Builders of surface-mount placement machines need a small AC servo motor, supplied with its cables, to turn a ball screw or belt pulley. The axis starts and stops many times a minute, so the rotor must be light and turn smoothly at low speed. The motor bolts to a metal frame, runs from an existing cabinet drive and plugs into an existing harness. No holding brake is needed, and the shaft may turn freely without power.

It is a middle-priced product: cost matters, but accuracy and life come first. The maker has press, machining, winding and assembly shops, and the trade's usual suppliers of castings, forgings, extrusions, plastics, rubber, powder metal, magnets and electronics.

| Subject | Target or limit |
|---|---|
| Volume | 50,000 a year |
| Output | 200 W; 0.64 N m at 3,000 rpm; 1.91 N m peak; 5,000 rpm top |
| Drive | 200 V class, three-phase; 1.6 A continuous, 4.8 A peak |
| Feedback | incremental, 2,500 lines a turn, index and commutation signals; 5 V |
| Rotor inertia | at most 2.0 × 10⁻⁵ kg m² |
| Shaft load | 245 N radial at the middle of the shaft end; 98 N thrust either way |
| Bearing life | 15,000 h at 3,000 rpm under those loads |
| Length behind mounting face | at most 105 mm |
| Section | inside the 60 mm square; on one side, rigid lead fittings may reach 48 mm from the axis |
| Mass | at most 1.2 kg |
| Surroundings | 40 °C air; mounted on a 250 × 250 × 6 mm aluminium plate; IP65 except shaft passage and plugs |
| Mounting | 60 mm square flange; four M4 screws on a 70 mm circle; pilot 50 h7, 3 mm high |
| Shaft end | 11 h6, ending 30 mm from the mounting face; key 4 × 4 × 18; M4 end thread |
| Leads | at least 200 mm to the plug face; Mini-Universal Mate-N-Lok, 4 and 15 ways |

**Design reasoning**

**1. What the shaft load asks**

Depths count from the mounting face. The radial load acts 15 mm in front of it. With bearing centres at 5.7 and 55.3 mm, the front bearing carries 245 × 70.3 / 49.6 = 347 N and the rear one 102 N. The front bearing therefore sits close behind the mounting face, and it also takes the thrust.

**2. Let the stator be the housing**

A tube round the stator would be easy to seal. At the 60 mm limit, though, a 2.5 mm wall cuts the stack's radius from 29.55 to 27.5 mm. Torque at equal loading falls with the square of that, to 87%, so the stack, its magnets and its copper would have to grow about 4 mm longer, and the tube is one more piece. So the lamination stack lies bare between two brackets and four M3 bolts pull all three together. The price is that its joints must be sealed by resin and a 0.15 mm epoxy coat.

The body is round, with four ears for the bolts. Ground spigots of 54.18 mm on the stack enter 54.2 mm registers in the brackets, and so hold the 0.5 mm air gap. A spring pin clocks the three pieces and bonds them to earth.

**3. Twelve separate teeth, eight poles**

Windings that span a whole pole need heads of about 15 mm at each end and would spend the length limit. Coils round single teeth rise only 5.6 mm above the stack. A one-piece stator ring would need a free lane in each slot for the winding needle, behind an opening of 1.3 mm. Separate teeth are wound from outside and then closed into a ring by tongue and groove and welded.

Ten poles would link the coils slightly better, but raise the iron's frequency by a quarter. Eight poles keep it at 333 Hz at 5,000 rpm, which suits 0.5 mm sheet. Every third coil belongs to one phase, so all coils are wound alike.

**4. Turns that suit the drive**

- Each tooth has 85 turns of 0.425 mm wire, and four coils in series make a phase.
- Flux per pole is 2/π × 0.85 T × 12.2 mm × 28 mm = 0.185 mWb, taking 0.85 T as the gap field's peak.
- Linkage is 340 × 0.866 × 0.966 × 0.185 mWb = 0.0526 Wb.
- Torque at 1.6 A is 1.5 × 4 × 0.0526 × 1.6 × √2 = 0.71 N m.
- At 5,000 rpm (2,094 rad/s electrical) the induced line voltage is 0.0526 × 2,094 × 1.225 = 135 V with warm magnets, and about 145 V with cold ones. The windings' resistance and inductance also take part of the 200 V class, though not by plain addition; their drop is still to be worked out.
- A phase has about 28 m of wire, or 3.4 Ω, so rated current heats the windings by 3 × 1.6² × 3.4 = 26 W when cold.

That heat must reach the flange, so the stator is potted under vacuum. PET film lines the slots, and moulded caps guide the wire at the ends.

**5. A light rotor with little cogging**

Twelve slots and eight poles cog every 15 degrees. Two rows of magnets set 7.5 degrees apart cancel most of it. Two like sintered cores carry the rows; ribs, a peg and a pit set the angles without a jig. Laminated cores would bring little, as the field in the rotor is nearly steady.

In 10⁻⁵ kg m², the magnets give 0.57, the cores 0.57, the balance rings 0.2, and shaft and small parts about 0.4: roughly 1.75. A glass-fibre wrap holds the magnets and brings the rotor to 30 mm.

**6. Bearings: one fixed, one sprung**

In front, a 6001 (about 5.1 kN) would last some 8,100 h at an equivalent load near 450 N. A 6201 (about 7 kN) gives (7,000 / 450)³ = 3,800 million turns, or about 21,000 h. A bevelled circlip wedges it against its shoulder without end float.

The 6000 behind slides against a wave washer: (2.1 − 1.2) × 43 = 39 N of preload. It follows the body's thermal growth. Inward thrust above that preload goes through the front ring's press fit to the circlip, and lets the rotor shift by that bearing's axial play. The fit's least grip is 1 µm; if that can't hold the thrust, the ring must also be bonded to the shaft.

The C45 shaft bends by 245 × 20.7 = 5,070 N mm at the front bearing, which is 30 MPa on 12 mm. Doubled for the press fit's notch, it is 60 MPa, against about 250 MPa that C45 endures in rotating bending.

**7. An encoder that is trued on the finished motor**

At a radius of 14.5 mm, 2,500 lines are 36.4 µm apart, too fine to trust to stacked fits. The glass disc has 0.3 mm of play on its hub. It is centred under a camera on the running shaft, then cured in place. A shim chosen at assembly sets its 1.3 mm gap to the detector. A ready-made encoder with its own bearings would ease assembly but add length and a coupling. A moulded ring keeps dust off the disc.

**8. Leads on one side, water kept outside**

The power lead leaves forward through a hood, and the encoder lead sideways through a domed plate. A rubber bush grips each lead. A ferrule behind the hood's inner wall takes the power lead's pull. The hood overhangs the rear bracket by 2.5 mm, so its gasket has a foot on the stator. Hood and plate screws end in blind holes. Stops limit both gaskets to about a fifth of squeeze.

The three phase cores plug onto the connection ring through a window, after the bracket is bolted. The earth core has its own lug and screw inside the bracket.

**How the pieces are made at 50,000 a year**

- Brackets and cover: die-cast A380 with draft, machined at fits, faces, holes and the rear bracket's window.
- Laminations: one progressive die blanks, interlocks and stacks them.
- End caps, encoder base, dust ring and hood: injection moulded; each mould parts without slides.
- Slot liners: film formed hot, with a flap folded over the wound coil.
- Shaft: turned, key seat milled, fits ground between centres.
- Rotor cores: pressed, sintered and sized in the bore.
- Balance rings and disc hub: turned from bar.
- Connection ring, detector board and main board: FR4 circuit boards.
- Cable plate: stamped and domed. Cover gasket: die-cut. Hood gasket and bushes: moulded NBR.
- Bought: bearings, magnets, wire, resin, disc, connectors, screws, circlip, washers and spring pin.

**Building it, and getting back in**

1. Stack, line, cap and wind each tooth; close and weld the ring.
2. Solder on the connection ring; pot, coat and grind the spigots; fit the spring pin.
3. Press the first balance ring and the cores on the shaft; bond the magnets; press on the second ring; wrap, magnetise and balance; then press on the rear bearing.
4. Fit front bearing and circlip in the front bracket, and press in the rotor with the bearing's inner ring backed.
5. Put liquid gasket on both faces of the stator and lower it over the rotor in a guide.
6. Pass the earth lug through hood gasket and window, fix it in the open rear bracket, add shim and wave washer, fit the bracket and tighten the tie bolts.
7. Plug in the phases; fit bush, ferrule and hood.
8. Build up the encoder, true the disc, plug in the lead and close the cover.
9. Fit the cable plate, key, labels, sleeves and plugs; test.

The main board unplugs for service. Reaching the rear bearing means removing the encoder and truing the disc again. A potted stator is replaced whole.

**Verdicts against the brief**

| Target | Verdict |
|---|---|
| 50,000 a year | processes suit it; cycle times and machines for 600,000 teeth a year are to be worked out |
| 0.64 N m, 200 W | about 0.7 N m calculated before friction; to be tested |
| 1.91 N m peak | estimated at 1.96 N m before friction; thin margin, to be tested; if short, stack and magnets must be longer |
| 5,000 rpm, 200 V class | up to about 145 V induced, without the windings' drop; to be tested |
| Feedback | provided; accuracy to be tested |
| Inertia | met, about 1.75 × 10⁻⁵ kg m² |
| Shaft loads, bearing life | met by calculation for fatigue, about 21,000 h at the front bearing; the press fit's hold against inward thrust is to be calculated, and the grease's life when hot is to be tested |
| Length | met, 92 mm |
| Section | met; the hood reaches 42.6 mm from the axis |
| Mass | about 1.0 kg estimated; to be weighed |
| 40 °C on the plate | to be tested |
| IP65 | to be tested |
| Mounting, shaft end, plugs | met: 4.5 mm holes on 70 mm, pilot 50 h7 × 3, shaft 11 h6 × 30, key 4 × 4 × 18, M4; 4 and 15 ways |
| Lead length | met, about 235 mm or more |
| Middle price | not costed |

Four weak spots remain:

- The encoder boards sit behind the windings and may come near 100 °C at rated torque, so inner connectors, cores and emitter are rated for 105 °C. This stays open: the detector and line drivers must be chosen to match.
- The shaft passage has no oil seal; the brief exempts it from IP65.
- The stator's sealing depends on thin resin. If it leaks, the coat must be thicker.
- Only about 0.5 mm of metal remains under the hood's blind holes. Should porosity let water through, they must be drilled shallower; the screws enter only 3 mm.

design.py (build123d, millimetres) builds the pieces and their assembly, and ends with product, the parts list, where each made piece names the folder of its shop programs. Its other words: bodies: what moves as one, the first standing still; joins: how the copies of a body hold; joints: a tree, each at 0 in the pose drawn; flexible: thin and springy; cables: drawn only; order: each copy with the way it comes from, and how far; show: about six seconds of the product at work; stands: false if it is held, hung or bolted down; mounted: what a wall, door or bench holds; set: formed after fitting; part_of: the larger machine; yearly: how many are made in a year; spec: the ratings, loads, sizes and flows of such a product; drives: what moves each axis; tools: tool points with their payload; tolerances: datums, sizes and fits that matter, by piece. Part 1 of 3:

FILE: design.py
"""AC servo motor: 200 W, 0.64 N m, 3000 rpm, 60 mm flange, 12 slots, 8 poles, 2500-line optical encoder.

Pieces on the shaft's axis have z running aft and x toward the leads; an _AT size is a depth behind the mounting face.
Pieces on the side of the body have z running outward and x aft.
"""

from functools import cache
from math import acos, asin, atan2, copysign, cos, degrees, hypot, radians, sin, sqrt, tan

from build123d import *


# Mounting interface of the 60 mm frame: 4 holes on PCD 70, pilot 50 h7, shaft 11 h6, key DIN 6885 A
FLANGE, FLANGE_T, FLANGE_CORNER, FLANGE_EDGE = 60, 7, 4, 0.6
BOLT_CIRCLE, BOLT_HOLE = 70, 4.5
PILOT_D, PILOT_H = 50, 3
SHAFT_D, SHAFT_OUT, SHAFT_PLAY = 11, 30, 0.005
PILOT_BAND, SHAFT_BAND = (-0.015, 0.01), (-0.006, 0.005)  # h7 and h6, from the sizes as drawn
KEY_W, KEY_L, KEY_SEAT, KEY_SETBACK, KEY_GRIP = 4, 18, 2.5, 2, 0.02  # seat P9

# Body: a circle with an ear round each tie bolt, and a channel between the ears of each side
BODY_R = 29.7
TIE_X, TIE_Y = 26.5, 13.5
EAR_R = BODY_R - TIE_X
CHANNEL_Y, CHANNEL_LIP = 9, 10
FRONT_L, STATOR_L, REAR_L, BODY_L = 19.5, 25, 18.5, 92
REAR_AT = FRONT_L + STATOR_L
SEAM_AT = REAR_AT + REAR_L

# Die casting, moulding, and holes for screws
DRAFT, CORE_DRAFT, STOCK, CAST_FILLET, MOULD_FILLET, LEAD_IN = 1, 2.5, 0.5, 1, 0.35, 0.3
PITCH = {2: 0.4, 2.5: 0.45, 3: 0.5, 4: 0.7}
CLEAR = {2: 2.4, 2.5: 2.9, 3: 3.4}
DRILL_CONE = 20  # slope of a 140 degree point
GASKET_T, SQUEEZE = 0.8, 0.15

# Bearings: bore, outside, width, inner ring's outside
FRONT_BEARING = (12, 32, 10, 18.4)  # 6201
REAR_BEARING = (10, 26, 8, 15.1)  # 6000
FRONT_BEARING_AT, REAR_BEARING_AT = 0.7, 51.3
JOURNAL_GRIP, SEAT_PLAY = 0.004, 0.01  # k5 on the shaft, H6 in the brackets
FRONT_JOURNAL_BAND, REAR_JOURNAL_BAND = (-0.003, 0.005), (-0.003, 0.003)  # k5, from the sizes as drawn
FRONT_SEAT_BAND, REAR_SEAT_BAND = (-0.01, 0.006), (-0.01, 0.003)  # H6, from the sizes as drawn
# The bevelled circlip wedges 0.5 to 1.5 deep into its groove, and so takes up 0.27 of end float
CLIP_T, CLIP_D, CLIP_BEVEL, CLIP_BEVEL_D, CLIP_GROOVE_D, CLIP_GROOVE_LEAD = 1.2, 34, 15, 31.2, 35, 0.25
CLIP_AT = FRONT_BEARING_AT + FRONT_BEARING[2]
WAVE_D, WAVE_BORE, WAVE_T, WAVE_GAP, WAVE_PRESS, SHIM_T = 25.5, 19, 0.25, 1.2, 0.2, 0.2
WAVE_FREE = 2.1  # 43 N/mm

# Both brackets
REGISTER_D, REGISTER_DEPTH, REGISTER_PLAY, ROOM_R = 54.2, 2, 0.02, 26.8  # H7 on h6
CORED_R, FRONT_ROOM_DEPTH, REAR_ROOM_DEPTH = 26.6, 8.2, 10  # the room is cored, and bored this deep to clear the stator's resin
DOWEL_D, DOWEL_L, DOWEL_WALL, DOWEL_GRIP, DOWEL_DEPTH, DOWEL_R, DOWEL_ANGLE = 2, 30, 0.4, 0.03, 3.2, 29, 36  # ISO 8752

# Front bracket
NOTCH_W, NOTCH_DEPTH = 6.2, 4
TIE_L = 50
DISH = [(23, -PILOT_H), (22.5, -0.8), (17, -0.8), (16, -2), (13.5, -2), (13, -1.5)]
FRONT_BOSS_R, FRONT_BOSS_AT, FRONT_FLOOR_AT, HAUNCH = 18.7, 12.8, 3, (22.5, 8)
FRONT_HOLE, RELIEF_D, RELIEF_DEPTH = 15, 27, 0.5  # the hole admits a tube that backs the inner ring while the shaft is pressed in
RIBS, RIB_T, RIB_AT = 6, 2, 11

# Rear bracket, from its face on the stator
REAR_SWELL = 0.2
REAR_FLOOR, REAR_BOSS_R, REAR_BOSS_FROM, REAR_HOLE = 16, 15.5, 6.5, 9
REAR_SEAT = REAR_BEARING_AT + REAR_BEARING[2] + WAVE_GAP + SHIM_T - REAR_AT
SPIGOT_D, SPIGOT_H, SPIGOT_PLAY = 52.5, 2, 0.06
NOSE_D, NOSE_H, NOSE_PLAY = 14, 1.2, 0.06
HOOD_PAD_X, HOOD_PAD_W, HOOD_PAD_L = 30.3, 30.6, 17.3
WINDOW_W, WINDOW_L, WINDOW_Z, WINDOW_R = 12, 7, 11.5, 2.5
EARTH_R, EARTH_ANGLE, EARTH_PAD_D, EARTH_PAD_H = 21.3, -118, 7, 0.5

# Encoder cover, from its rim
COVER_AT = SEAM_AT + GASKET_T - SQUEEZE
COVER_L = BODY_L - COVER_AT
COVER_SHRINK, COVER_EDGE, COVER_CROWN = -0.1, 1.8, 2.3
COVER_FLAT_R, COVER_FLAT_X = 22, 19
POCKET_W, POCKET_AT = 5.9, 86.5
COVER_WALL, COVER_BOSS_R, COVER_INSIDE_X, COVER_SCREW_L = 2, 5, 26, 30
COVER_BORE_DEPTH = SEAM_AT + SPIGOT_H - COVER_AT
PLATE_PAD_X, PLATE_PAD_RUNOUT = 31.5, 2

# Cable plate and its bush
PLATE_W, PLATE_L, PLATE_T, PLATE_CORNER, PLATE_AT = 22, 15, 0.8, 1.5, 71.2
PLATE_SCREWS, PLATE_HOLE = (10.4, 17.4), CLEAR[2]
PLATE_SCREW_L, PLATE_THREAD = 4, (2, 3.8, 4.4)  # size, thread depth, drill depth
DOME_R, DOME_H, DOME_BEND = 7.4, 1.8, 1.7
LEAD_D, BUSH_D, BUSH_H = 7, 9.4, 6.8
ENTRY_D, BUSH_SPIGOT, BUSH_FLANGE_R, BUSH_SQUEEZE = 9, 5, 5.5, 0.3

# Power hood, from the foot of its front wall
HOOD_AT, HOOD_L, HOOD_W, HOOD_H, HOOD_DRAFT = 42, 19, 29, 11.5, 3
HOOD_RIDGE_W, HOOD_RIDGE_L, HOOD_EAVES, HOOD_CORNERS = 14, 10.5, 6.3, (1.8, 3.5)
HOOD_EDGE, HOOD_HIP, HOOD_BROW, HOOD_POCKET_EDGE = 1.4, 4, 7, 0.4
HOOD_SCREW_X, HOOD_SCREW_Y, HOOD_POCKET_W, HOOD_FLOOR = 6.3, 9.7, 5.8, 4.2
HOOD_WALL, HOOD_TOWER, HOOD_STOP_D, HOOD_SCREW_L, HOOD_THREAD = 1.4, 0.9, 5, 8, (2.5, 3.7, 4.4)
HOOD_GASKET_T, HOOD_GASKET_SQUEEZE, HOOD_GASKET_RIM = 1, 0.2, 0.7
HOOD_X = HOOD_PAD_X + HOOD_GASKET_T - HOOD_GASKET_SQUEEZE
BULKHEAD_X = 3.9  # the inner wall, which stands over the pad
GRIP_W, GRIP_H, GRIP_NOSE = 8.6, 4.8, 1.2
GRIP_COLLAR_W, GRIP_COLLAR_H, GRIP_SQUEEZE, FERRULE_D, FERRULE_L = 12.6, 9.9, 0.25, 9.2, 2.5
GRIP_L = BULKHEAD_X + HOOD_WALL

# Stator, with x along a tooth
SLOTS, SHEET_T, END_SHEETS = 12, 0.5, 3
COAT_T = 0.15
SHEETS = round(STATOR_L / SHEET_T)
STACK_AT, STACK_L = FRONT_L - END_SHEETS * SHEET_T, STATOR_L + 2 * END_SHEETS * SHEET_T
BORE_R, TOOTH_W, SHOE_W, SHOE_TIP_X, SHOE_X, SLOT_X, SLOT_CORNER = 15.5, 4.4, 6.8, 15.8, 17, 25, 0.5
TONGUE_AT, TONGUE_R, TONGUE_PLAY = 28.3, 0.65, 0.04
DIMPLE_XS, DIMPLE_D, DIMPLE_H = (17.3, 22.5), 1.2, 0.25
PEG_XS, PEG_D, PEG_HOLE, PEG_L = (19.9, 25.1), 1.3, 1.4, 1.2
BED_T, BED_EDGE, CAP_FOOT_W, CHEEK_R, CHEEK_BORE_R = 1.9, 0.6, 9.6, 26.2, 15.7
INNER_CHEEK_W, INNER_CHEEK_H, OUTER_CHEEK_W, OUTER_CHEEK_H, DECK_W, DECK_H = 7.8, 4.1, 12.4, 5.8, 6.2, 4.4
TERMINAL_X, TERMINAL_Y, TERMINAL_W, TERMINAL_L, TERMINAL_SEAT, TERMINAL_DEPTH = 25.3, 2, 0.5, 6, 0.64, 2.8
LINER_T, LINER_OVER, LINER_LIP, FLAP_X, FLAP_PLAY = 0.25, 1.3, 1.6, 16.5, 0.02
TURNS, WIRE_D, COIL_XS, COIL_BUILD, WRAP_TURNS = 85, 0.425, (17.3, 24.5), (1.9, 3.7), 2
RING_AT, RING_T, RING_D, RING_BORE = STACK_AT + STACK_L + OUTER_CHEEK_H, 1.2, 52.7, 33.4
TERMINAL_HOLE, PHASE_HOLE, PHASE_PIN, PHASE_X, PHASE_PITCH = 0.9, 1.1, 0.85, 18.4, 3
MOTOR_SOCKET, MOTOR_SOCKET_X, MOTOR_KEY, MOTOR_KEY_Z = (7, 10.6, 4.6), 24.2, (9.4, 2.8), 2.6
MOTOR_PLUG_ENTRY, MOTOR_PLUG_L, MOTOR_PLUG_W = 5, 5.5, 10
RESIN_R, RESIN_BORE_R, RESIN_COVER, RESIN_OVER_RING = 26.6, 16.2, 0.4, 1
POWER_CORE_D, SIGNAL_CORE_D = 1.7, 0.8

# Rotor
POLES, SKEW, AIR_GAP, WRAP_T = 8, 7.5, 0.5, 0.2
CORE_D, CORE_BORE, CORE_L, CORE_GRIP = 24, 14, 28.4, 0.032  # s5 on the shaft, which keeps the brass balance rings tight when hot
CORE_RIB_W, CORE_RIB_H, CORE_LAND = 1.15, 0.5, 0.2
CORE_PEG_R, CORE_PEG_D, CORE_PEG_H, CORE_PEG_DRAFT, CORE_PEG_PLAY = 9.5, 1.9, 1, 10, 0.1
CORE_AT = FRONT_L + (STATOR_L - CORE_L) / 2
MAGNET_ARC, MAGNET_EDGE, MAGNET_L = 39, 0.9, 14
BALANCE_D, BALANCE_T = 27, 2.5
COLLAR_D, REAR_COLLAR_D, TAIL_D, STUB_D, STUB_PLAY = 16.5, 13, 8, 6, 0.02
NOSE_THREAD, STUB_THREAD = (4, 8, 11.5), (3, 7, 10)  # size, thread depth, drill depth

# Encoder
BASE_AT = SEAM_AT + SPIGOT_H
BASE_R, BASE_FLAT, BASE_T = 22.4, 19.4, 1.6
BASE_SCREW_R, BASE_SCREW_ANGLES, DETECTOR_SCREW_ANGLES, STANDOFF_D, STANDOFF_H = 19.2, (-45, 45), (147, 213), 4.8, 1
POST_R, POST_D, BOARD_SCREW_L = 19.5, 5.2, 20
DETECTOR_PEG_X, DETECTOR_PEG_Y, DETECTOR_PEG_D, DETECTOR_PEG_HOLE, DETECTOR_SEAT_D = -12, 9, 1.45, 1.5, 2.8
DETECTOR_AT, DETECTOR_T, DETECTOR_R, DETECTOR_EDGE_X, DETECTOR_W, DETECTOR_SCREW_HOLE = BASE_AT + BASE_T + STANDOFF_H, 1, 22.1, -10, 27.5, 2.2
# Lines of 36.4 um in light of 850 nm cast their sharp image 1.56 behind the disc: the gap, and 0.2 through the chip's cover
TRACK_R, DISC_D, DISC_T, CHIP_H, DISC_GAP = 14.5, 33, 1, 0.9, 1.3
DISC_AT = DETECTOR_AT + DETECTOR_T + CHIP_H + DISC_GAP
DISC_PLAY = 0.3  # room to push the disc to centre on its flange
HUB_AT, HUB_L, HUB_D, HUB_FLANGE_D, HUB_FLANGE_T, HUB_BORE_L, HUB_END_PLAY = 68.1, 6, 10, 16, 1.2, 4.4, 0.7
HUB_SHIM_D, HUB_SHIM_T = 12, 0.5  # chosen from 0.1 to 0.9 to set the disc's gap
BOARD_AT, BOARD_T, BOARD_R, BOARD_FLAT, BOARD_SCREW_HOLE = 78, 1.2, 22.3, 19.3, 2.4
DUST_AT, DUST_PLAY, DUST_WALL, LEDGE_W, LEDGE_T, LEDGE_EAR_D = BASE_AT + 0.3, 0.2, 1.25, 1.2, 1.2, 6.4
SEAT_W, SEAT_X, SEAT_D, SEAT_L = 17, -11, 6, 5
HEADER_X, HEADER_PINS, HEADER_PITCH, HEADER_HOLE, LED_PITCH, LED_HOLE = -19.5, 9, 1.27, 0.65, 2.54, 0.9
PIN_W, PIN_GRIP, PIN_ENTRY, PIN_SOCKET, PIN_SOCKET_PLAY = 0.4, 0.02, 3, (1.8, 11.8, 4.4), 0.4
SOCKET_X, SIGNAL_WAYS, SOCKET_H, MATED_H, PLUG_GRIP = 12.5, 15, 5.2, 6.4, 0.04  # Molex Pico-Clasp, 1 mm pitch
SOCKET_W, SOCKET_FRONT = 4.5, 1.2  # across the row, and from the row to the tails' side

# Plugs: Mini-Universal Mate-N-Lok
PLUG_PITCH, PLUG_RIM, PLUG_BODY_L, PLUG_L, SILO_W = 4.14, 1.5, 14, 23.7, 3.7
CAVITY_D, CAVITY_NECK_D, CONTACT_FROM = 3, 2.1, 4

# Shrink sleeves and the earth lug
SLEEVE_T, POWER_SLEEVE_L, ENCODER_SLEEVE_L, SLEEVE_NECK_L, SLEEVE_NECK_D = 0.45, 20, 11, 8, 5.6
LUG_T, LUG_L, LUG_BARREL, LUG_TURN, LOCK_WASHER_T = 0.7, 9.5, 2.6, -25, 0.4

# Labels, left blank: from, to, arc, turn from the top
LABEL_T = 0.1
NAMEPLATE, WARNING_LABEL = (65, 85, 54, -4), (46.5, 60.3, 70, 0)

UP = (Align.CENTER, Align.CENTER, Align.MIN)
DOWN = (Align.CENTER, Align.CENTER, Align.MAX)
TIES = [(sx * TIE_X, sy * TIE_Y) for sx in (1, -1) for sy in (1, -1)]


def polar(r, angle):
    return r * cos(radians(angle)), r * sin(radians(angle))


def lean(height, angle):
    return height * tan(radians(angle))


BOLTS = [polar(BOLT_CIRCLE / 2, 45 + 90 * k) for k in range(4)]
BASE_SCREWS = [polar(BASE_SCREW_R, a) for a in BASE_SCREW_ANGLES]
DETECTOR_SCREWS = [polar(BASE_SCREW_R, a) for a in DETECTOR_SCREW_ANGLES]
POSTS = [(0, POST_R), (0, -POST_R)]
EARTH = polar(EARTH_R, EARTH_ANGLE)
DOWEL = polar(DOWEL_R, DOWEL_ANGLE)
DIMPLES = [(x, 0) for x in DIMPLE_XS]
PEGS = [(x, 0) for x in PEG_XS]
TERMINALS = [(TERMINAL_X, -TERMINAL_Y), (TERMINAL_X, TERMINAL_Y)]
PHASE_PADS = [(PHASE_X, k * PHASE_PITCH) for k in (-1, 0, 1)]
DETECTOR_PEGS = [(DETECTOR_PEG_X, DETECTOR_PEG_Y), (DETECTOR_PEG_X, -DETECTOR_PEG_Y)]
HEADER = [(HEADER_X, (k - (HEADER_PINS - 1) / 2) * HEADER_PITCH) for k in range(HEADER_PINS)]
PLATE_HOLES = [(sx * PLATE_SCREWS[0] / 2, sy * PLATE_SCREWS[1] / 2) for sx in (1, -1) for sy in (1, -1)]
HOOD_HOLES = [(HOOD_SCREW_X, HOOD_SCREW_Y), (HOOD_SCREW_X, -HOOD_SCREW_Y)]


# ---------------------------------------------------------------- shared sketches

def section(points, rounded=(), radius=CAST_FILLET):
    """A half section (r, z) to revolve, with the numbered corners rounded."""
    with BuildSketch(Plane.XZ) as half:
        with BuildLine():
            Polyline(*points, close=True)
        make_face()
        if rounded:
            fillet([half.vertices().sort_by_distance(points[k])[0] for k in rounded], radius)
    return half.sketch


def drafted(outline, start, end, angle):
    """An outline extruded from z = start to z = end; a positive angle narrows it on the way."""
    plane = Plane((0, 0, start), z_dir=(0, 0, end - start))
    with BuildPart() as prisms:
        for face in (Pos(0, 0, start) * outline).faces():
            with BuildPart() as prism:
                extrude(face, amount=abs(end - start), dir=plane.z_dir)
                draft(prism.faces().filter_by(Plane.XY, reverse=True), plane, angle)
    return prisms.part


def creases(part):
    """The edges at which two faces meet at an angle."""
    def sharp(edge):
        normals = [face.normal_at(edge @ 0.5) for face in part.faces() if edge in face.edges()]
        return normals[0].get_angle(normals[-1]) > 2
    return part.edges().filter_by(sharp)


def discs(places, d):
    with BuildSketch() as circles:
        with Locations(*places):
            Circle(d / 2)
    return circles.sketch


def blind_hole(thread):
    """A tapped hole under z = 0 that ends in the drill's point."""
    size, depth, drilled = thread
    core = (size - PITCH[size]) / 2
    with BuildPart() as hole:
        revolve(section([(0, 0), (size / 2, 0), (size / 2, -depth), (core, -depth), (core, -drilled), (0, -drilled - lean(core, DRILL_CONE))]), Axis.Z)
    return hole.part


def dowel_hole():
    """A drilled hole under z = 0, with a lead-in."""
    r = DOWEL_D / 2
    with BuildPart() as hole:
        revolve(section([(0, 0), (r + 0.1, 0), (r, -0.1), (r, -DOWEL_DEPTH), (0, -DOWEL_DEPTH - lean(r, DRILL_CONE))]), Axis.Z)
    return hole.part


def bevel_at(d):
    """The depth of the circlip's bevel, and of the groove's wall that it wedges against, at a diameter."""
    return CLIP_AT + CLIP_T - lean((d - CLIP_BEVEL_D) / 2, CLIP_BEVEL)


def body_outline(grow=0.0, channels=True):
    r = BODY_R + grow
    tangent = degrees(atan2(TIE_Y, TIE_X) + acos((BODY_R - EAR_R) / hypot(TIE_X, TIE_Y)))
    with BuildSketch() as outline:
        with BuildLine():
            crown = CenterArc((0, 0), r, 180 - tangent, 2 * tangent - 180)
            for side in (1, -1):
                ear = CenterArc((side * TIE_X, TIE_Y), EAR_R + grow, 90 - side * (90 - tangent), -side * tangent)
                Line(crown @ (side > 0), ear @ 0)
                if channels:
                    Polyline(ear @ 1, (side * r, CHANNEL_LIP), (side * sqrt(r * r - CHANNEL_Y**2), CHANNEL_Y))
            mirror(about=Plane.XZ)
            for side in (1, -1):
                if channels:
                    x = side * sqrt(r * r - CHANNEL_Y**2)
                    ThreePointArc((x, CHANNEL_Y), (side * r, 0), (x, -CHANNEL_Y))
                else:
                    Line((side * r, TIE_Y), (side * r, -TIE_Y))
        make_face()
    return outline.sketch


def notch_outline(at, angle, width):
    """A round-ended pocket for a screw head, running out toward the angle."""
    with BuildSketch() as notch:
        with Locations(Location(at, angle)):
            SlotCenterPoint((width, 0), (0, 0), width)
    return notch.sketch


def d_outline(r, flat):
    """The encoder's outline: round, with a flat that lets the lead's cores pass."""
    with BuildSketch() as outline:
        Circle(r)
        with Locations((flat, 0)):
            Rectangle(r, 2 * r, align=(Align.MIN, Align.CENTER), mode=Mode.SUBTRACT)
    return outline.sketch


# ---------------------------------------------------------------- brackets and cover

def pad(x, width, length, corner):
    """A raised pad on the leads' side of a casting, with stock on its face at x."""
    with BuildPart() as raised:
        with BuildSketch(mode=Mode.PRIVATE) as foot:
            with Locations((x + STOCK + lean(length, DRAFT) / 2, 0)):
                Rectangle(x - TIE_X + 1, width, align=(Align.MAX, Align.CENTER))
        add(drafted(foot.sketch, -STOCK, length, DRAFT))
        if corner:
            fillet(raised.edges().group_by(Axis.Z)[-1].filter_by(Axis.X), corner)
    return raised.part


@cache
def front_casting():
    swell, widest = lean(FRONT_L - FLANGE_T, DRAFT), FLANGE_T - FLANGE_EDGE
    with BuildPart() as casting:
        with BuildSketch(Plane.XY.offset(FLANGE_T)):
            Rectangle(2 * FLANGE, 2 * FLANGE)
        extrude(amount=-FLANGE_T - STOCK)
        add(drafted(body_outline(swell), FLANGE_T, FRONT_L + STOCK, DRAFT))
        root = casting.faces().filter_by(Plane.XY).sort_by(Axis.Z)[1].inner_wires()[0]
        fillet(root.edges(), CAST_FILLET / 2)

        # The flange's sides; its back edge is rounded where the body does not run into it
        with BuildPart(mode=Mode.INTERSECT):
            with BuildSketch(mode=Mode.PRIVATE) as square:
                RectangleRounded(FLANGE, FLANGE, FLANGE_CORNER)
            add(drafted(body_outline(swell + CAST_FILLET, channels=False), widest, FRONT_L + 2 * STOCK, DRAFT))
            add(drafted(square.sketch, widest, FRONT_L + 2 * STOCK, 0.6 * DRAFT), mode=Mode.INTERSECT)
            with BuildPart() as back:
                add(drafted(square.sketch, widest, FLANGE_T, 0.6 * DRAFT))
                fillet(back.edges().group_by(Axis.Z)[-1], FLANGE_EDGE)
            add(drafted(square.sketch, widest, -STOCK, DRAFT))

        # Pilot, with a dish inside it
        rim = PILOT_D / 2 + STOCK
        revolve(section([(0, 0), (ROOM_R, 0), (ROOM_R, -STOCK), (rim + lean(PILOT_H, CORE_DRAFT), -STOCK), (rim, -PILOT_H), *DISH, (0, DISH[-1][1])], (3, 6, 7, 10), CAST_FILLET / 2), Axis.Z)

        # Room for the coil heads, ribbed to the bearing boss
        mouth = FRONT_L + STOCK
        with BuildPart(mode=Mode.SUBTRACT) as room:
            revolve(section([(0, mouth), (CORED_R, mouth), (CORED_R - lean(mouth - HAUNCH[1], CORE_DRAFT), HAUNCH[1]), (HAUNCH[0], FRONT_FLOOR_AT),
                             (FRONT_BOSS_R + lean(FRONT_BOSS_AT - FRONT_FLOOR_AT, CORE_DRAFT), FRONT_FLOOR_AT), (FRONT_BOSS_R, FRONT_BOSS_AT), (0, FRONT_BOSS_AT)], (2, 3, 4)), Axis.Z)
            with BuildSketch(Plane.XY.offset(FRONT_FLOOR_AT - 1)):
                with PolarLocations((ROOM_R + FRONT_BOSS_R) / 2, RIBS):
                    Rectangle(ROOM_R - FRONT_BOSS_R + 3, RIB_T + 2 * lean(RIB_AT - FRONT_FLOOR_AT, CORE_DRAFT))
            extrude(amount=RIB_AT - FRONT_FLOOR_AT + 1, taper=CORE_DRAFT, mode=Mode.SUBTRACT)
            fillet(creases(room.part).filter_by(lambda e: min(v.Z for v in e.vertices()) < RIB_AT - STOCK), CAST_FILLET / 2)

        # Cored bearing seat and shaft hole
        seat, hole, floor = FRONT_BEARING[1] / 2 - LEAD_IN, FRONT_HOLE / 2 - STOCK, FRONT_BEARING_AT + STOCK
        revolve(section([(0, FRONT_BOSS_AT), (seat, FRONT_BOSS_AT), (seat - lean(FRONT_BOSS_AT - floor, CORE_DRAFT), floor), (hole, floor),
                         (hole - lean(floor + PILOT_H, CORE_DRAFT), -PILOT_H), (0, -PILOT_H)], (2,), CAST_FILLET / 2), Axis.Z, mode=Mode.SUBTRACT)

        # Notches for the tie bolts' heads, and cored bolt holes
        for x, y in TIES:
            add(drafted(notch_outline((x, y), 0 if x > 0 else 180, NOTCH_W), NOTCH_DEPTH, -STOCK, -CORE_DRAFT), mode=Mode.SUBTRACT)
        add(drafted(discs(BOLTS, BOLT_HOLE - STOCK), -STOCK, FLANGE_T, CORE_DRAFT), mode=Mode.SUBTRACT)
    return casting.part


def make_front_bracket():
    pilot, seat, groove, register = PILOT_D / 2 - SEAT_PLAY / 2, (FRONT_BEARING[1] + SEAT_PLAY) / 2, CLIP_AT - CLIP_GROOVE_LEAD, REGISTER_D / 2
    with BuildPart() as bracket:
        add(front_casting())
        # Mounting face and pilot
        revolve(section([(FLANGE, 0), (pilot, 0), (pilot, LEAD_IN - PILOT_H), (pilot - LEAD_IN, -PILOT_H), (FLANGE, -PILOT_H)]), Axis.Z, mode=Mode.SUBTRACT)
        # Face and register for the stator
        revolve(section([(0, FRONT_L + STOCK), (FLANGE, FRONT_L + STOCK), (FLANGE, FRONT_L), (register + LEAD_IN / 2, FRONT_L), (register, FRONT_L - LEAD_IN),
                         (register, FRONT_L - REGISTER_DEPTH), (ROOM_R, FRONT_L - REGISTER_DEPTH), (ROOM_R, FRONT_L - FRONT_ROOM_DEPTH),
                         (HAUNCH[0], FRONT_L - FRONT_ROOM_DEPTH), (HAUNCH[0], FRONT_L), (0, FRONT_L)]), Axis.Z, mode=Mode.SUBTRACT)
        # Bearing seat with the retaining ring's bevelled groove; the shoulder touches the outer ring only
        revolve(section([(0, FRONT_BOSS_AT), (seat + LEAD_IN, FRONT_BOSS_AT), (seat, FRONT_BOSS_AT - LEAD_IN), (seat, bevel_at(2 * seat)),
                         (CLIP_GROOVE_D / 2, bevel_at(CLIP_GROOVE_D)), (CLIP_GROOVE_D / 2, groove), (seat, groove), (seat, FRONT_BEARING_AT),
                         (RELIEF_D / 2, FRONT_BEARING_AT), (RELIEF_D / 2, FRONT_BEARING_AT - RELIEF_DEPTH), (FRONT_HOLE / 2, FRONT_BEARING_AT - RELIEF_DEPTH),
                         (FRONT_HOLE / 2, -PILOT_H), (0, -PILOT_H)]), Axis.Z, mode=Mode.SUBTRACT)
        with Locations(*BOLTS):
            Hole(BOLT_HOLE / 2)
        with Locations(*TIES):
            Hole(CLEAR[3] / 2)
        with Locations((*DOWEL, FRONT_L)):
            add(dowel_hole(), mode=Mode.SUBTRACT)
    return bracket.part


@cache
def rear_casting():
    plateau = REAR_L + SPIGOT_H + STOCK
    with BuildPart() as casting:
        add(drafted(body_outline(REAR_SWELL), -STOCK, REAR_L + STOCK, DRAFT))

        # Pad for the hood, blended into the ears
        add(pad(HOOD_PAD_X, HOOD_PAD_W, HOOD_PAD_L, HOOD_CORNERS[1] + HOOD_GASKET_RIM))
        roots = creases(casting.part).filter_by_position(Axis.X, BODY_R - 1, BODY_R + REAR_SWELL).filter_by_position(Axis.Z, 0, HOOD_PAD_L + STOCK)
        fillet(roots.filter_by(lambda e: abs(e.center().Y) > CHANNEL_LIP + STOCK), 0.8 * CAST_FILLET)

        # Spigot for the cover, and the nose that centres the encoder
        spigot, nose = SPIGOT_D / 2 + STOCK, NOSE_D / 2 + STOCK
        revolve(section([(0, REAR_L), (spigot + 2 * CAST_FILLET, REAR_L), (spigot + 2 * CAST_FILLET, REAR_L + STOCK), (spigot + lean(SPIGOT_H, CORE_DRAFT), REAR_L + STOCK), (spigot, plateau),
                         (nose + lean(NOSE_H, CORE_DRAFT), plateau), (nose, plateau + NOSE_H - STOCK), (0, plateau + NOSE_H - STOCK)], (3, 5), CAST_FILLET / 2), Axis.Z)

        # Room for the coil heads, the connection ring and the cores, round the bearing boss
        seat, hole, floor = REAR_BEARING[1] / 2 - LEAD_IN, REAR_HOLE / 2 - STOCK, REAR_SEAT - STOCK
        revolve(section([(0, -STOCK), (CORED_R, -STOCK), (CORED_R - lean(REAR_FLOOR + STOCK, CORE_DRAFT), REAR_FLOOR),
                         (REAR_BOSS_R + lean(REAR_FLOOR - REAR_BOSS_FROM, CORE_DRAFT), REAR_FLOOR), (REAR_BOSS_R, REAR_BOSS_FROM), (seat, REAR_BOSS_FROM),
                         (seat - lean(floor - REAR_BOSS_FROM, CORE_DRAFT), floor), (hole, floor), (hole - lean(plateau + NOSE_H - floor, CORE_DRAFT), plateau + NOSE_H),
                         (0, plateau + NOSE_H)], (2, 3, 6)), Axis.Z, mode=Mode.SUBTRACT)

        # Bare pad for the earth lug
        with Locations((*EARTH, REAR_FLOOR)):
            Cone(EARTH_PAD_D / 2, EARTH_PAD_D / 2 + EARTH_PAD_H, EARTH_PAD_H, align=DOWN)
    return casting.part


def make_rear_bracket():
    seat, register = (REAR_BEARING[1] + SEAT_PLAY) / 2, REGISTER_D / 2
    spigot, nose, plateau = (SPIGOT_D - SPIGOT_PLAY) / 2, (NOSE_D - NOSE_PLAY) / 2, REAR_L + SPIGOT_H
    with BuildPart() as bracket:
        add(rear_casting())
        # Face and register for the stator, bearing seat, shaft hole
        revolve(section([(0, -STOCK), (FLANGE, -STOCK), (FLANGE, 0), (register + LEAD_IN / 2, 0), (register, LEAD_IN), (register, REGISTER_DEPTH),
                         (ROOM_R, REGISTER_DEPTH), (ROOM_R, REAR_ROOM_DEPTH), (EARTH_R, REAR_ROOM_DEPTH), (EARTH_R, REGISTER_DEPTH),
                         (seat + LEAD_IN, REGISTER_DEPTH), (seat + LEAD_IN, REAR_BOSS_FROM), (seat, REAR_BOSS_FROM + LEAD_IN), (seat, REAR_SEAT),
                         (REAR_HOLE / 2, REAR_SEAT), (REAR_HOLE / 2, plateau + NOSE_H), (0, plateau + NOSE_H)]), Axis.Z, mode=Mode.SUBTRACT)
        # Gasket face, spigot, encoder seat and nose
        revolve(section([(FLANGE, REAR_L), (spigot, REAR_L), (spigot, plateau - LEAD_IN), (spigot - LEAD_IN, plateau), (nose, plateau),
                         (nose, plateau + NOSE_H - LEAD_IN), (nose - LEAD_IN, plateau + NOSE_H), (FLANGE, plateau + NOSE_H)]), Axis.Z, mode=Mode.SUBTRACT)
        # Hood pad, the motor plug's window, and the hood's tapped holes: blind, so that no water follows the screws in
        split(bisect_by=Plane.YZ.offset(HOOD_PAD_X), keep=Keep.BOTTOM)
        with BuildSketch(Plane.YZ.offset(HOOD_PAD_X)):
            with Locations((0, WINDOW_Z)):
                RectangleRounded(WINDOW_W, WINDOW_L, WINDOW_R)
        extrude(amount=ROOM_R - HOOD_PAD_X - 4, mode=Mode.SUBTRACT)
        with Locations(Plane.YZ.offset(HOOD_PAD_X)):
            with Locations(*[(y, HOOD_AT + x - REAR_AT) for x, y in HOOD_HOLES]):
                add(blind_hole(HOOD_THREAD), mode=Mode.SUBTRACT)
        # Tapped through: M3 for tie bolts, cover screws and earth; M2 for the encoder
        with Locations(*TIES, EARTH):
            Hole(3 / 2)
        with Locations(*BASE_SCREWS, *DETECTOR_SCREWS, *POSTS):
            Hole(2 / 2)
        with Locations(DOWEL):
            add(dowel_hole(), rotation=(180, 0, 0), mode=Mode.SUBTRACT)
    return bracket.part


def cover_crown():
    """The cover's end: a flat middle that slopes away to the rim."""
    slope = COVER_CROWN / (BODY_R - COVER_FLAT_R)
    top, fall = COVER_L, 2 * COVER_CROWN
    side = COVER_FLAT_X + (BODY_R - COVER_FLAT_X) * 2
    with BuildPart() as crown:
        revolve(section([(0, -2 * STOCK), (COVER_FLAT_R + fall / slope, -2 * STOCK), (COVER_FLAT_R + fall / slope, top - fall), (COVER_FLAT_R, top), (0, top)]), Axis.Z)
        with BuildSketch(Plane.XZ):
            Polygon((-side, -2 * STOCK), (side, -2 * STOCK), (side, top - fall), (COVER_FLAT_X, top), (-COVER_FLAT_X, top), (-side, top - fall), align=None)
        extrude(amount=FLANGE, both=True, mode=Mode.INTERSECT)
    return crown.part


def brow(part):
    """The edges at which the cover's walls meet its end."""
    walls = part.faces().filter_by(lambda f: abs(f.normal_at().Z) < 0.1)
    return ShapeList(e for f in walls for e in f.edges()).filter_by(lambda e: min(v.Z for v in e.vertices()) > COVER_L / 2)


@cache
def cover_casting():
    pad_end = PLATE_AT + PLATE_L / 2 - COVER_AT
    with BuildPart() as casting:
        add(drafted(body_outline(COVER_SHRINK, channels=False), -STOCK, COVER_L + STOCK, DRAFT))
        add(cover_crown(), mode=Mode.INTERSECT)
        fillet(brow(casting.part), COVER_EDGE)

        # Pad for the cable plate, running out aft and blended into the wall
        with BuildPart() as raised:
            add(pad(PLATE_PAD_X, PLATE_W + 1, pad_end + 2 * PLATE_PAD_RUNOUT, 0))
            split(bisect_by=Plane((PLATE_PAD_X, 0, pad_end + STOCK), z_dir=(PLATE_PAD_RUNOUT, 0, PLATE_PAD_X - BODY_R + STOCK)), keep=Keep.BOTTOM)
            ramp = raised.faces().sort_by_distance((PLATE_PAD_X, 0, pad_end + PLATE_PAD_RUNOUT))[0]
            fillet(ramp.edges().sort_by(Axis.Y)[::3], PLATE_CORNER)
        fillet(creases(casting.part).filter_by_position(Axis.X, BODY_R - 1, BODY_R).filter_by_position(Axis.Z, 0, pad_end + 2 * PLATE_PAD_RUNOUT), CAST_FILLET)

        # Inside: a boss down each corner, and a thick wall behind the pad
        with BuildPart(mode=Mode.SUBTRACT) as inside:
            with BuildSketch(mode=Mode.PRIVATE) as room:
                add(d_outline(BODY_R + COVER_SHRINK - COVER_WALL, COVER_INSIDE_X))
                with Locations(*TIES):
                    Circle(COVER_BOSS_R, mode=Mode.SUBTRACT)
                fillet(room.vertices(), 2 * CAST_FILLET)
            add(drafted(room.sketch, -STOCK, COVER_L, 1.5 * DRAFT))
            ceiling = COVER_L - COVER_WALL
            revolve(section([(0, -STOCK), (BODY_R, -STOCK), (BODY_R, ceiling - COVER_CROWN), (COVER_FLAT_X, ceiling), (0, ceiling)]), Axis.Z, mode=Mode.INTERSECT)
            fillet(brow(inside.part), CAST_FILLET)

        # Pockets for the screw heads, with rounded rims
        floor = POCKET_AT - COVER_AT
        for x, y in TIES:
            add(drafted(notch_outline((x, y), degrees(atan2(y, x)), POCKET_W), floor, COVER_L, -1.5 * DRAFT), mode=Mode.SUBTRACT)
        rims = creases(casting.part).filter_by_position(Axis.Z, floor + 0.05, COVER_L)
        fillet(rims.filter_by(lambda e: min(hypot(e.center().X - x, e.center().Y - y) for x, y in TIES) < POCKET_W * 0.7), CAST_FILLET / 2)
    return casting.part


def make_encoder_cover():
    bore = SPIGOT_D / 2
    with BuildPart() as cover:
        add(cover_casting())
        # Sealing rim, and the bore across the corner bosses: its floor lands on the spigot and limits the gasket's squeeze
        revolve(section([(0, -STOCK), (FLANGE, -STOCK), (FLANGE, 0), (bore + LEAD_IN, 0), (bore, LEAD_IN), (bore, COVER_BORE_DEPTH), (0, COVER_BORE_DEPTH)]), Axis.Z, mode=Mode.SUBTRACT)
        with Locations(*TIES):
            Hole(CLEAR[3] / 2)
        # Plate pad, the lead's entry and four blind tapped holes
        split(bisect_by=Plane.YZ.offset(PLATE_PAD_X), keep=Keep.BOTTOM)
        with Locations(Plane((PLATE_PAD_X, 0, PLATE_AT - COVER_AT), x_dir=(0, 0, 1), z_dir=(1, 0, 0))):
            Cylinder(ENTRY_D / 2, PLATE_PAD_X - COVER_FLAT_X, align=DOWN, mode=Mode.SUBTRACT)
            with Locations(*PLATE_HOLES):
                add(blind_hole(PLATE_THREAD), mode=Mode.SUBTRACT)
    return cover.part


def make_cover_gasket():
    with BuildPart() as gasket:
        with BuildSketch():
            add(body_outline(COVER_SHRINK, channels=False))
            Circle(SPIGOT_D / 2, mode=Mode.SUBTRACT)
            with Locations(*TIES):
                Circle(CLEAR[3] / 2, mode=Mode.SUBTRACT)
        extrude(amount=GASKET_T)
    return gasket.part


def label(sizes, radius_at):
    start, end, arc, _ = sizes
    r0, r1 = radius_at(start), radius_at(end)
    with BuildPart() as film:
        revolve(section([(r0, 0), (r0 + LABEL_T, 0), (r1 + LABEL_T, end - start), (r1, end - start)]), Axis.Z, arc)
    return film.part


def make_nameplate():
    return label(NAMEPLATE, lambda at: BODY_R + COVER_SHRINK - lean(at - COVER_AT + STOCK, DRAFT))


def make_warning_label():
    return label(WARNING_LABEL, lambda at: BODY_R + REAR_SWELL - lean(at - REAR_AT + STOCK, DRAFT))


# ---------------------------------------------------------------- stator

HALF_SLOT = 180 / SLOTS
TOOTH_PITCH = 360 / SLOTS


def tooth_outline(r):
    """One segment of the stator: shoe, tooth and yoke out to r."""
    joint = SLOT_X * tan(radians(HALF_SLOT))
    tip = sqrt(BORE_R**2 - (SHOE_W / 2) ** 2)
    with BuildSketch() as tooth:
        with BuildLine():
            Polyline((tip, SHOE_W / 2), (SHOE_TIP_X, SHOE_W / 2), (SHOE_X, TOOTH_W / 2), (SLOT_X, TOOTH_W / 2), (SLOT_X, joint), polar(r, HALF_SLOT))
            mirror(about=Plane.XZ)
            ThreePointArc((tip, SHOE_W / 2), (BORE_R, 0), (tip, -SHOE_W / 2))
            ThreePointArc(polar(r, HALF_SLOT), (r, 0), polar(r, -HALF_SLOT))
        make_face()
        fillet(tooth.vertices().filter_by(lambda v: abs(abs(v.Y) - TOOTH_W / 2) < 1e-6), SLOT_CORNER)
    return tooth.sketch


def ear_outline(grow):
    """The ear round a tie bolt: a flank from the segments' joint at 45 degrees, a nose, and the channel's lip."""
    r, channel = BODY_R + grow, CHANNEL_Y - grow
    joint = polar(r, TOOTH_PITCH + HALF_SLOT)
    flank = degrees(atan2(joint[1] - TIE_Y, joint[0] - TIE_X) - acos((EAR_R + grow) / hypot(joint[0] - TIE_X, joint[1] - TIE_Y)))
    with BuildSketch() as ear:
        with BuildLine():
            nose = CenterArc((TIE_X, TIE_Y), EAR_R + grow, 0, flank)
            Polyline(nose @ 1, joint, polar(TONGUE_AT, TOOTH_PITCH), (sqrt(r * r - channel**2), channel), (r, CHANNEL_LIP - grow), nose @ 0)
        make_face()
    return ear.sketch


def in_ear(at, hand):
    """A place in the first quarter of the body, as the ear's own tooth sees it."""
    return polar(hypot(*at), hand * (degrees(atan2(at[1], at[0])) - TOOTH_PITCH))


def interlocked(outline):
    """A sheet with two half-sheared dimples, which the die presses into the pits of the next sheet."""
    with BuildPart() as sheet:
        extrude(outline, amount=SHEET_T)
        extrude(discs(DIMPLES, DIMPLE_D), amount=SHEET_T + DIMPLE_H)
        extrude(discs(DIMPLES, DIMPLE_D), amount=DIMPLE_H, mode=Mode.SUBTRACT)
    return sheet.part


def sheet_outline(hand=0):
    """A sheet of the stack that shows, with a tongue and a groove for its neighbours."""
    with BuildSketch() as outline:
        add(tooth_outline(BODY_R - COAT_T))
        with Locations(polar(TONGUE_AT, HALF_SLOT)):
            Circle(TONGUE_R - TONGUE_PLAY)
        with Locations(polar(TONGUE_AT, -HALF_SLOT)):
            Circle(TONGUE_R, mode=Mode.SUBTRACT)
        if hand:
            add(ear_outline(-COAT_T).rotate(Axis.Z, -TOOTH_PITCH).rotate(Axis.X, 90 - 90 * hand))
            with Locations(in_ear(TIES[0], hand)):
                Circle(CLEAR[3] / 2, mode=Mode.SUBTRACT)
        if hand > 0:
            with Locations(in_ear(DOWEL, hand)):
                Circle(DOWEL_D / 2, mode=Mode.SUBTRACT)
    return outline.sketch


def end_outline(stock=0.0, pierced=False):
    """The smaller sheets at both ends of the stack: the spigots for the brackets, holed for the end caps' pegs."""
    with BuildSketch() as outline:
        add(tooth_outline((REGISTER_D - REGISTER_PLAY) / 2 + stock))
        add(discs(PEGS, PEG_HOLE), mode=Mode.SUBTRACT)
        if pierced:
            add(discs(DIMPLES, DIMPLE_D), mode=Mode.SUBTRACT)
    return outline.sketch


def make_plain_lamination():
    return interlocked(sheet_outline())


def make_right_ear_lamination():
    return interlocked(sheet_outline(1))


def make_left_ear_lamination():
    return interlocked(sheet_outline(-1))


def make_end_lamination():
    return interlocked(end_outline())


def make_parting_lamination():
    """The rearmost sheet has holes in place of dimples, so that one pack parts from the next in the die."""
    with BuildPart() as sheet:
        extrude(end_outline(pierced=True), amount=SHEET_T)
    return sheet.part


def make_stator_dowel():
    """A spring pin through the stack and into both brackets: it clocks them, and bonds all three to earth."""
    r = (DOWEL_D + DOWEL_GRIP) / 2
    with BuildPart() as pin:
        revolve(section([(r - DOWEL_WALL, 0), (r - DOWEL_WALL / 2, 0), (r, STOCK), (r, DOWEL_L - STOCK), (r - DOWEL_WALL / 2, DOWEL_L), (r - DOWEL_WALL, DOWEL_L)]), Axis.Z)
        Box(DOWEL_D, DOWEL_WALL / 2, DOWEL_L, align=(Align.MIN, Align.CENTER, Align.MIN), mode=Mode.SUBTRACT)
    return pin.part


def make_stator_coat():
    """The epoxy that seals the stack's outside and carries its paint."""
    with BuildPart() as coat:
        for grow, mode in ((0, Mode.ADD), (-COAT_T, Mode.SUBTRACT)):
            with BuildSketch():
                add(ear_outline(grow))
                mirror(about=Plane.XZ)
                mirror(about=Plane.YZ)
                Circle(BODY_R + grow)
            extrude(amount=STATOR_L, mode=mode)
    return coat.part


def cheek_outlines(inner_r):
    """The plans of an end cap's inner and outer cheek."""
    with BuildSketch() as inner:
        Rectangle(COIL_XS[0], INNER_CHEEK_W, align=(Align.MIN, Align.CENTER))
        Circle(inner_r, mode=Mode.SUBTRACT)
    with BuildSketch() as outer:
        with Locations((COIL_XS[1], 0)):
            Rectangle(CHEEK_R, OUTER_CHEEK_W, align=(Align.MIN, Align.CENTER))
        Circle(CHEEK_R, mode=Mode.INTERSECT)
    return inner.sketch, outer.sketch


def cap_foot():
    with BuildSketch() as foot:
        add(tooth_outline(CHEEK_R))
        Circle(CHEEK_BORE_R, mode=Mode.SUBTRACT)
        Rectangle(2 * BODY_R, CAP_FOOT_W, mode=Mode.INTERSECT)
    return foot.sketch


def make_end_cap():
    """Stands on a tooth's end, between the liners: a bed for the wire between two cheeks. The outer cheek holds the terminal pins, and its shoulders seat the connection ring."""
    with BuildPart() as cap:
        extrude(cap_foot(), amount=LINER_OVER)
        with BuildSketch(Plane.YZ.offset(COIL_XS[0])):
            with Locations((0, BED_T)):
                RectangleRounded(TOOTH_W + 2 * LINER_T, 3 * BED_EDGE, BED_EDGE, align=(Align.CENTER, Align.MAX))
            with Locations((0, LINER_OVER)):
                Rectangle(OUTER_CHEEK_W, BED_T, align=(Align.CENTER, Align.MAX), mode=Mode.SUBTRACT)
        extrude(amount=COIL_XS[1] - COIL_XS[0])
        for cheek, height in zip(cheek_outlines(CHEEK_BORE_R), (INNER_CHEEK_H, OUTER_CHEEK_H)):
            extrude(Pos(0, 0, LINER_OVER) * cheek, amount=height - LINER_OVER)
        with Locations((TERMINAL_X, 0, DECK_H)):
            Box(DECK_W, DECK_W, OUTER_CHEEK_H, align=UP, mode=Mode.SUBTRACT)
        with Locations(*[(*at, DECK_H) for at in TERMINALS]):
            Hole(TERMINAL_SEAT / 2, TERMINAL_DEPTH)
        with Locations(*PEGS):
            Cone(PEG_D / 2 - 0.1, PEG_D / 2, PEG_L, align=DOWN)
    return cap.part


def make_terminal_pin():
    """Square wire: only its corners cut into the cap's round hole, and they grip the wrapped turns too."""
    with BuildPart() as pin:
        Box(TERMINAL_W, TERMINAL_W, TERMINAL_L, align=UP)
        chamfer(pin.edges().filter_by(Axis.Z, reverse=True), TERMINAL_W / 4)
    return pin.part


SHOE_SLOPE = degrees(atan2((SHOE_W - TOOTH_W) / 2, SHOE_X - SHOE_TIP_X))


def liner_corners():
    """The liner's back, from the lip on the shoe along flank and floor to the flap's end; the flank lies in y = 0."""
    lip = polar(LINER_LIP, 180 - SHOE_SLOPE)
    floor, flap = ((x, lean(x, HALF_SLOT) - FLAP_PLAY - TOOTH_W / 2) for x in (SLOT_X, FLAP_X))
    return [(SHOE_X + lip[0], lip[1]), (SHOE_X, 0), (SLOT_X, 0), floor, flap]


def film(corners):
    with BuildPart() as liner:
        with BuildSketch():
            with BuildLine():
                FilletPolyline(*corners, radius=SLOT_CORNER)
                offset(amount=LINER_T, side=Side.LEFT)
            make_face()
        extrude(amount=STACK_L / 2 + LINER_OVER, both=True)
    return liner.part


def make_slot_liner():
    """Film round one side of a coil: it lines shoe, flank and floor, and its flap closes over the turns and parts them from the next phase."""
    return film(liner_corners())


BED_W, BED_L = TOOTH_W + 2 * LINER_T, STACK_L + 2 * BED_T


def coil_form():
    with BuildPart() as form:
        for x, build in zip(COIL_XS, COIL_BUILD):
            with BuildSketch(Plane.YZ.offset(x)):
                RectangleRounded(BED_W + 2 * build, BED_L + 2 * build, BED_EDGE + build)
        loft(ruled=True)
    return form.part


def make_coil():
    """Laid thicker toward the yoke, with start and finish wrapped round the terminal pins."""
    # The turns are drawn as one solid
    with BuildPart() as coil:
        add(coil_form())
        with BuildSketch(Plane.YZ):
            RectangleRounded(BED_W, BED_L, BED_EDGE)
        extrude(amount=BODY_R, mode=Mode.SUBTRACT)
        with BuildSketch(Plane.XY.offset(STACK_L / 2 + DECK_H)):
            with Locations(*TERMINALS):
                RectangleRounded(TERMINAL_W + 2 * WIRE_D, TERMINAL_W + 2 * WIRE_D, WIRE_D)
                Rectangle(TERMINAL_X - COIL_XS[1] + WIRE_D, WIRE_D, align=(Align.MAX, Align.CENTER))
                Rectangle(TERMINAL_W, TERMINAL_W, mode=Mode.SUBTRACT)
        extrude(amount=WRAP_TURNS * WIRE_D)
    return coil.part


def terminal_holes(tooth):
    """Where the pins of a coil's start and finish pass the connection ring."""
    return [polar(hypot(x, y), tooth * TOOTH_PITCH + degrees(atan2(y, x))) for x, y in TERMINALS]

def make_connection_ring():
    with BuildPart() as ring:
        with BuildSketch():
            Circle(RING_D / 2)
            Circle(RING_BORE / 2, mode=Mode.SUBTRACT)
            with Locations(*[at for tooth in range(SLOTS) for at in terminal_holes(tooth)]):
                Circle(TERMINAL_HOLE / 2, mode=Mode.SUBTRACT)
            with Locations(*PHASE_PADS):
                Circle(PHASE_HOLE / 2, mode=Mode.SUBTRACT)
        extrude(amount=RING_T)
    return ring.part


def motor_key(grip):
    """The section that the motor's plug and socket share; two cut corners key it."""
    with BuildSketch(Plane.YZ.offset(MOTOR_SOCKET_X)) as key:
        with Locations((0, MOTOR_KEY_Z)):
            Rectangle(MOTOR_KEY[0] + grip, MOTOR_KEY[1] + grip)
        chamfer(key.vertices().group_by(Axis.Y)[-1], 0.6)
    return key.sketch


def motor_socket_form():
    with BuildPart() as form:
        with Locations((MOTOR_SOCKET_X, 0)):
            Box(*MOTOR_SOCKET, align=(Align.MAX, Align.CENTER, Align.MIN))
        extrude(discs(PHASE_PADS, PHASE_PIN), amount=-RING_T - STOCK)
    return form.part


def make_motor_socket():
    """Stands on the connection ring with its mouth toward the bracket's window."""
    with BuildPart() as socket:
        add(motor_socket_form())
        extrude(motor_key(0), amount=-MOTOR_PLUG_ENTRY, mode=Mode.SUBTRACT)
    return socket.part


def make_motor_plug():
    """Ends the three phase cores; its back stands in the window, within a finger's reach."""
    with BuildPart() as plug:
        extrude(motor_key(PLUG_GRIP), amount=-MOTOR_PLUG_ENTRY)
        with Locations((MOTOR_SOCKET_X, 0, MOTOR_KEY_Z)):
            Box(MOTOR_PLUG_L, MOTOR_PLUG_W, MOTOR_KEY[1], align=(Align.MIN, Align.CENTER, Align.CENTER))
        with Locations(Plane.YZ.offset(MOTOR_SOCKET_X + MOTOR_PLUG_L)):
            with Locations(*[(y, MOTOR_KEY_Z) for _, y in PHASE_PADS]):
                Hole(POWER_CORE_D / 2, MOTOR_PLUG_L / 2)
    return plug.part


def wound_tooth_form():
    """The room that one tooth takes in the resin, with its liners, caps, coil and pins."""
    end, lip = STACK_L / 2, liner_corners()[0]
    with BuildPart() as form:
        with BuildSketch():
            with BuildLine():
                Polyline((BORE_R - 1, 0), (BORE_R - 1, SHOE_W / 2), (SHOE_TIP_X, SHOE_W / 2), (lip[0] + LINER_T, lip[1] + TOOTH_W / 2 + LINER_T),
                         (FLAP_X - LINER_T, lean(FLAP_X - LINER_T, HALF_SLOT)), (SLOT_X, lean(SLOT_X, HALF_SLOT)), (SLOT_X, 0))
                mirror(about=Plane.XZ)
            make_face()
            add(cap_foot())
        extrude(amount=end + LINER_OVER, both=True)
        for cheek, height in zip(cheek_outlines(BORE_R - 1), (INNER_CHEEK_H, OUTER_CHEEK_H)):
            extrude(cheek, amount=end + height, both=True)
        add(coil_form())
        with Locations(*TERMINALS):
            Box(TERMINAL_W, TERMINAL_W, end + DECK_H - TERMINAL_DEPTH + TERMINAL_L, align=UP)
    return form.part


def make_stator_resin():
    """Cast under vacuum round a mandrel in the bore: it fills the slots, and buries coil heads, pins and connection ring."""
    # What soaks in between turns, films and caps is not drawn
    end, ring = STACK_L / 2, STACK_L / 2 + OUTER_CHEEK_H
    inner, outer, top = end + INNER_CHEEK_H + RESIN_COVER, ring + RESIN_COVER, ring + RING_T + RESIN_OVER_RING
    with BuildPart() as resin:
        revolve(section([(CHEEK_BORE_R, -inner), (COIL_XS[0], -inner), (COIL_XS[1], -outer), (RESIN_R, -outer), (RESIN_R, -end), (COIL_XS[1], -end), (COIL_XS[1], end),
                         (RESIN_R, end), (RESIN_R, top), (RESIN_BORE_R, top), (RESIN_BORE_R, inner), (CHEEK_BORE_R, inner)]), Axis.Z)
        with PolarLocations(0, SLOTS):
            add(wound_tooth_form(), mode=Mode.SUBTRACT)
        with Locations((0, 0, ring)):
            add(sleeve(RING_D, RING_BORE, RING_T, 0), mode=Mode.SUBTRACT)
        with Locations((0, 0, ring + RING_T)):
            add(motor_socket_form(), mode=Mode.SUBTRACT)
    return resin.part


# ---------------------------------------------------------------- rotor

SHAFT_END_AT = HUB_AT + HUB_BORE_L - HUB_END_PLAY
# Each step of the shaft: diameter, and the depth at which it ends
SHAFT_STEPS = [
    (SHAFT_D - SHAFT_PLAY, -PILOT_H),
    (FRONT_BEARING[0] + JOURNAL_GRIP, FRONT_BEARING_AT + FRONT_BEARING[2]),
    (COLLAR_D, CORE_AT - BALANCE_T),
    (CORE_BORE + CORE_GRIP, CORE_AT + CORE_L + BALANCE_T + 1),
    (REAR_COLLAR_D, REAR_BEARING_AT),
    (REAR_BEARING[0] + JOURNAL_GRIP, REAR_BEARING_AT + REAR_BEARING[2] + STOCK),
    (TAIL_D, HUB_AT - HUB_SHIM_T),
    (STUB_D - STUB_PLAY, SHAFT_END_AT),
]
CENTRE_MOUTH = 0.5  # countersink beyond each end thread


def shaft_profile(steps):
    """The shaft's outline (r, z), with a lead-in on the outer corner of every step."""
    points, start, collar = [], -SHAFT_OUT, steps.index(max(steps))
    for k, (d, end) in enumerate(steps):
        rises, falls = k <= collar, k >= collar
        points += [(d / 2 - LEAD_IN, start), (d / 2, start + LEAD_IN)] if rises else [(d / 2, start)]
        points += [(d / 2, end - LEAD_IN), (d / 2 - LEAD_IN, end)] if falls else [(d / 2, end)]
        start = end
    return points


def tapped_centre(thread, at, way):
    size, depth, drilled = thread
    r, core = size / 2, (size - PITCH[size]) / 2
    return section([(x, at + way * z) for x, z in ((0, 0), (r + CENTRE_MOUTH, 0), (r, CENTRE_MOUTH / tan(radians(30))), (r, depth), (core, depth), (core, drilled), (0, drilled + core / tan(radians(59))))])


def make_shaft():
    with BuildPart() as shaft:
        revolve(section([(0, -SHAFT_OUT), *shaft_profile(SHAFT_STEPS), (0, SHAFT_END_AT)]), Axis.Z)
        revolve(tapped_centre(NOSE_THREAD, -SHAFT_OUT, 1), Axis.Z, mode=Mode.SUBTRACT)
        revolve(tapped_centre(STUB_THREAD, SHAFT_END_AT, -1), Axis.Z, mode=Mode.SUBTRACT)
        with BuildSketch(Plane.XZ.offset(SHAFT_D / 2 - KEY_SEAT)):
            with Locations((0, KEY_SETBACK + KEY_L / 2 - SHAFT_OUT)):
                SlotOverall(KEY_L, KEY_W - KEY_GRIP, rotation=90)
        extrude(amount=KEY_W, mode=Mode.SUBTRACT)
    return shaft.part


def make_key():
    with BuildPart() as key:
        with BuildSketch():
            SlotOverall(KEY_L, KEY_W, rotation=90)
        extrude(amount=KEY_W)
        chamfer(key.edges().group_by(Axis.Z)[-1], 0.2)
    return key.part


def sleeve(d, bore, length, lead_in=LEAD_IN):
    with BuildPart() as ring:
        Cylinder(d / 2, length, align=UP)
        Hole(bore / 2)
        if lead_in:
            chamfer(ring.edges().filter_by(GeomType.CIRCLE), lead_in)
    return ring.part


def core_outline():
    with BuildSketch() as outline:
        Circle(CORE_D / 2)
        with PolarLocations(CORE_D / 2, POLES, 180 / POLES):
            RectangleRounded(2 * CORE_RIB_H, CORE_RIB_W, CORE_LAND)
    return outline.sketch


def core_half(bore):
    """Carries one row of magnets between its ribs. Two halves meet face to face, peg in pit, which sets the skew."""
    length, land = CORE_L / 2, CORE_BORE / 2 + CORE_LAND
    with BuildPart() as half:
        extrude(core_outline(), amount=length)
        revolve(section([(0, 0), (land + LEAD_IN, 0), (land, LEAD_IN), (bore / 2, LEAD_IN), (bore / 2, length - LEAD_IN), (land, length - LEAD_IN), (land + LEAD_IN, length), (0, length)]),
                Axis.Z, mode=Mode.SUBTRACT)
        peg, pit, depth = CORE_PEG_D / 2, (CORE_PEG_D + CORE_PEG_PLAY) / 2, CORE_PEG_H + 2 * CORE_PEG_PLAY
        with Locations((*polar(CORE_PEG_R, SKEW / 2 + 90), length)):
            Cone(peg, peg - lean(CORE_PEG_H, CORE_PEG_DRAFT), CORE_PEG_H, align=UP)
        with Locations((*polar(CORE_PEG_R, SKEW / 2 - 90), length)):
            Cone(pit - lean(depth, CORE_PEG_DRAFT), pit, depth, align=DOWN, mode=Mode.SUBTRACT)
    return half.part


def make_rotor_core():
    return core_half(CORE_BORE)


def make_balance_ring():
    return sleeve(BALANCE_D, CORE_BORE, BALANCE_T)


def magnet_outline():
    seat, half = CORE_D / 2, MAGNET_ARC / 2
    with BuildSketch() as outline:
        with BuildLine():
            back = CenterArc((0, 0), seat, -half, MAGNET_ARC)
            crown = ThreePointArc(polar(seat + MAGNET_EDGE, -half), (BORE_R - AIR_GAP - WRAP_T, 0), polar(seat + MAGNET_EDGE, half))
            Line(back @ 0, crown @ 0)
            Line(back @ 1, crown @ 1)
        make_face()
    return outline.sketch


def make_magnet():
    with BuildPart() as magnet:
        extrude(magnet_outline(), amount=MAGNET_L / 2, both=True)
    return magnet.part


def make_magnet_wrap():
    """Glass roving and resin, which fills the valleys between the crowns."""
    with BuildPart() as wrap:
        for row in range(2):
            with BuildSketch(Plane.XY.offset(row * CORE_L / 2)):
                Circle(BORE_R - AIR_GAP)
                Circle(CORE_D / 2 + MAGNET_EDGE + WRAP_T, mode=Mode.SUBTRACT)
                with PolarLocations(0, POLES, row * SKEW):
                    add(magnet_outline(), mode=Mode.SUBTRACT)
            extrude(amount=CORE_L / 2)
    return wrap.part


def ball_track(bearing, grow):
    """The ring in which a bearing's balls run."""
    bore, outside, width, _ = bearing
    with BuildPart() as track:
        with Locations((0, 0, width / 2)):
            Torus((bore + outside) / 4, 0.15 * (outside - bore) + grow)
    return track.part


def inner_ring(bearing):
    bore, _, width, shoulder = bearing
    with BuildPart() as ring:
        add(sleeve(shoulder, bore, width))
        add(ball_track(bearing, SEAT_PLAY), mode=Mode.SUBTRACT)
    return ring.part


def outer_ring(bearing):
    # Balls, cage and seals are drawn in one with the outer ring
    _, outside, width, shoulder = bearing
    with BuildPart() as ring:
        add(sleeve(outside, shoulder + 0.6, width))
        add(ball_track(bearing, 0))
    return ring.part
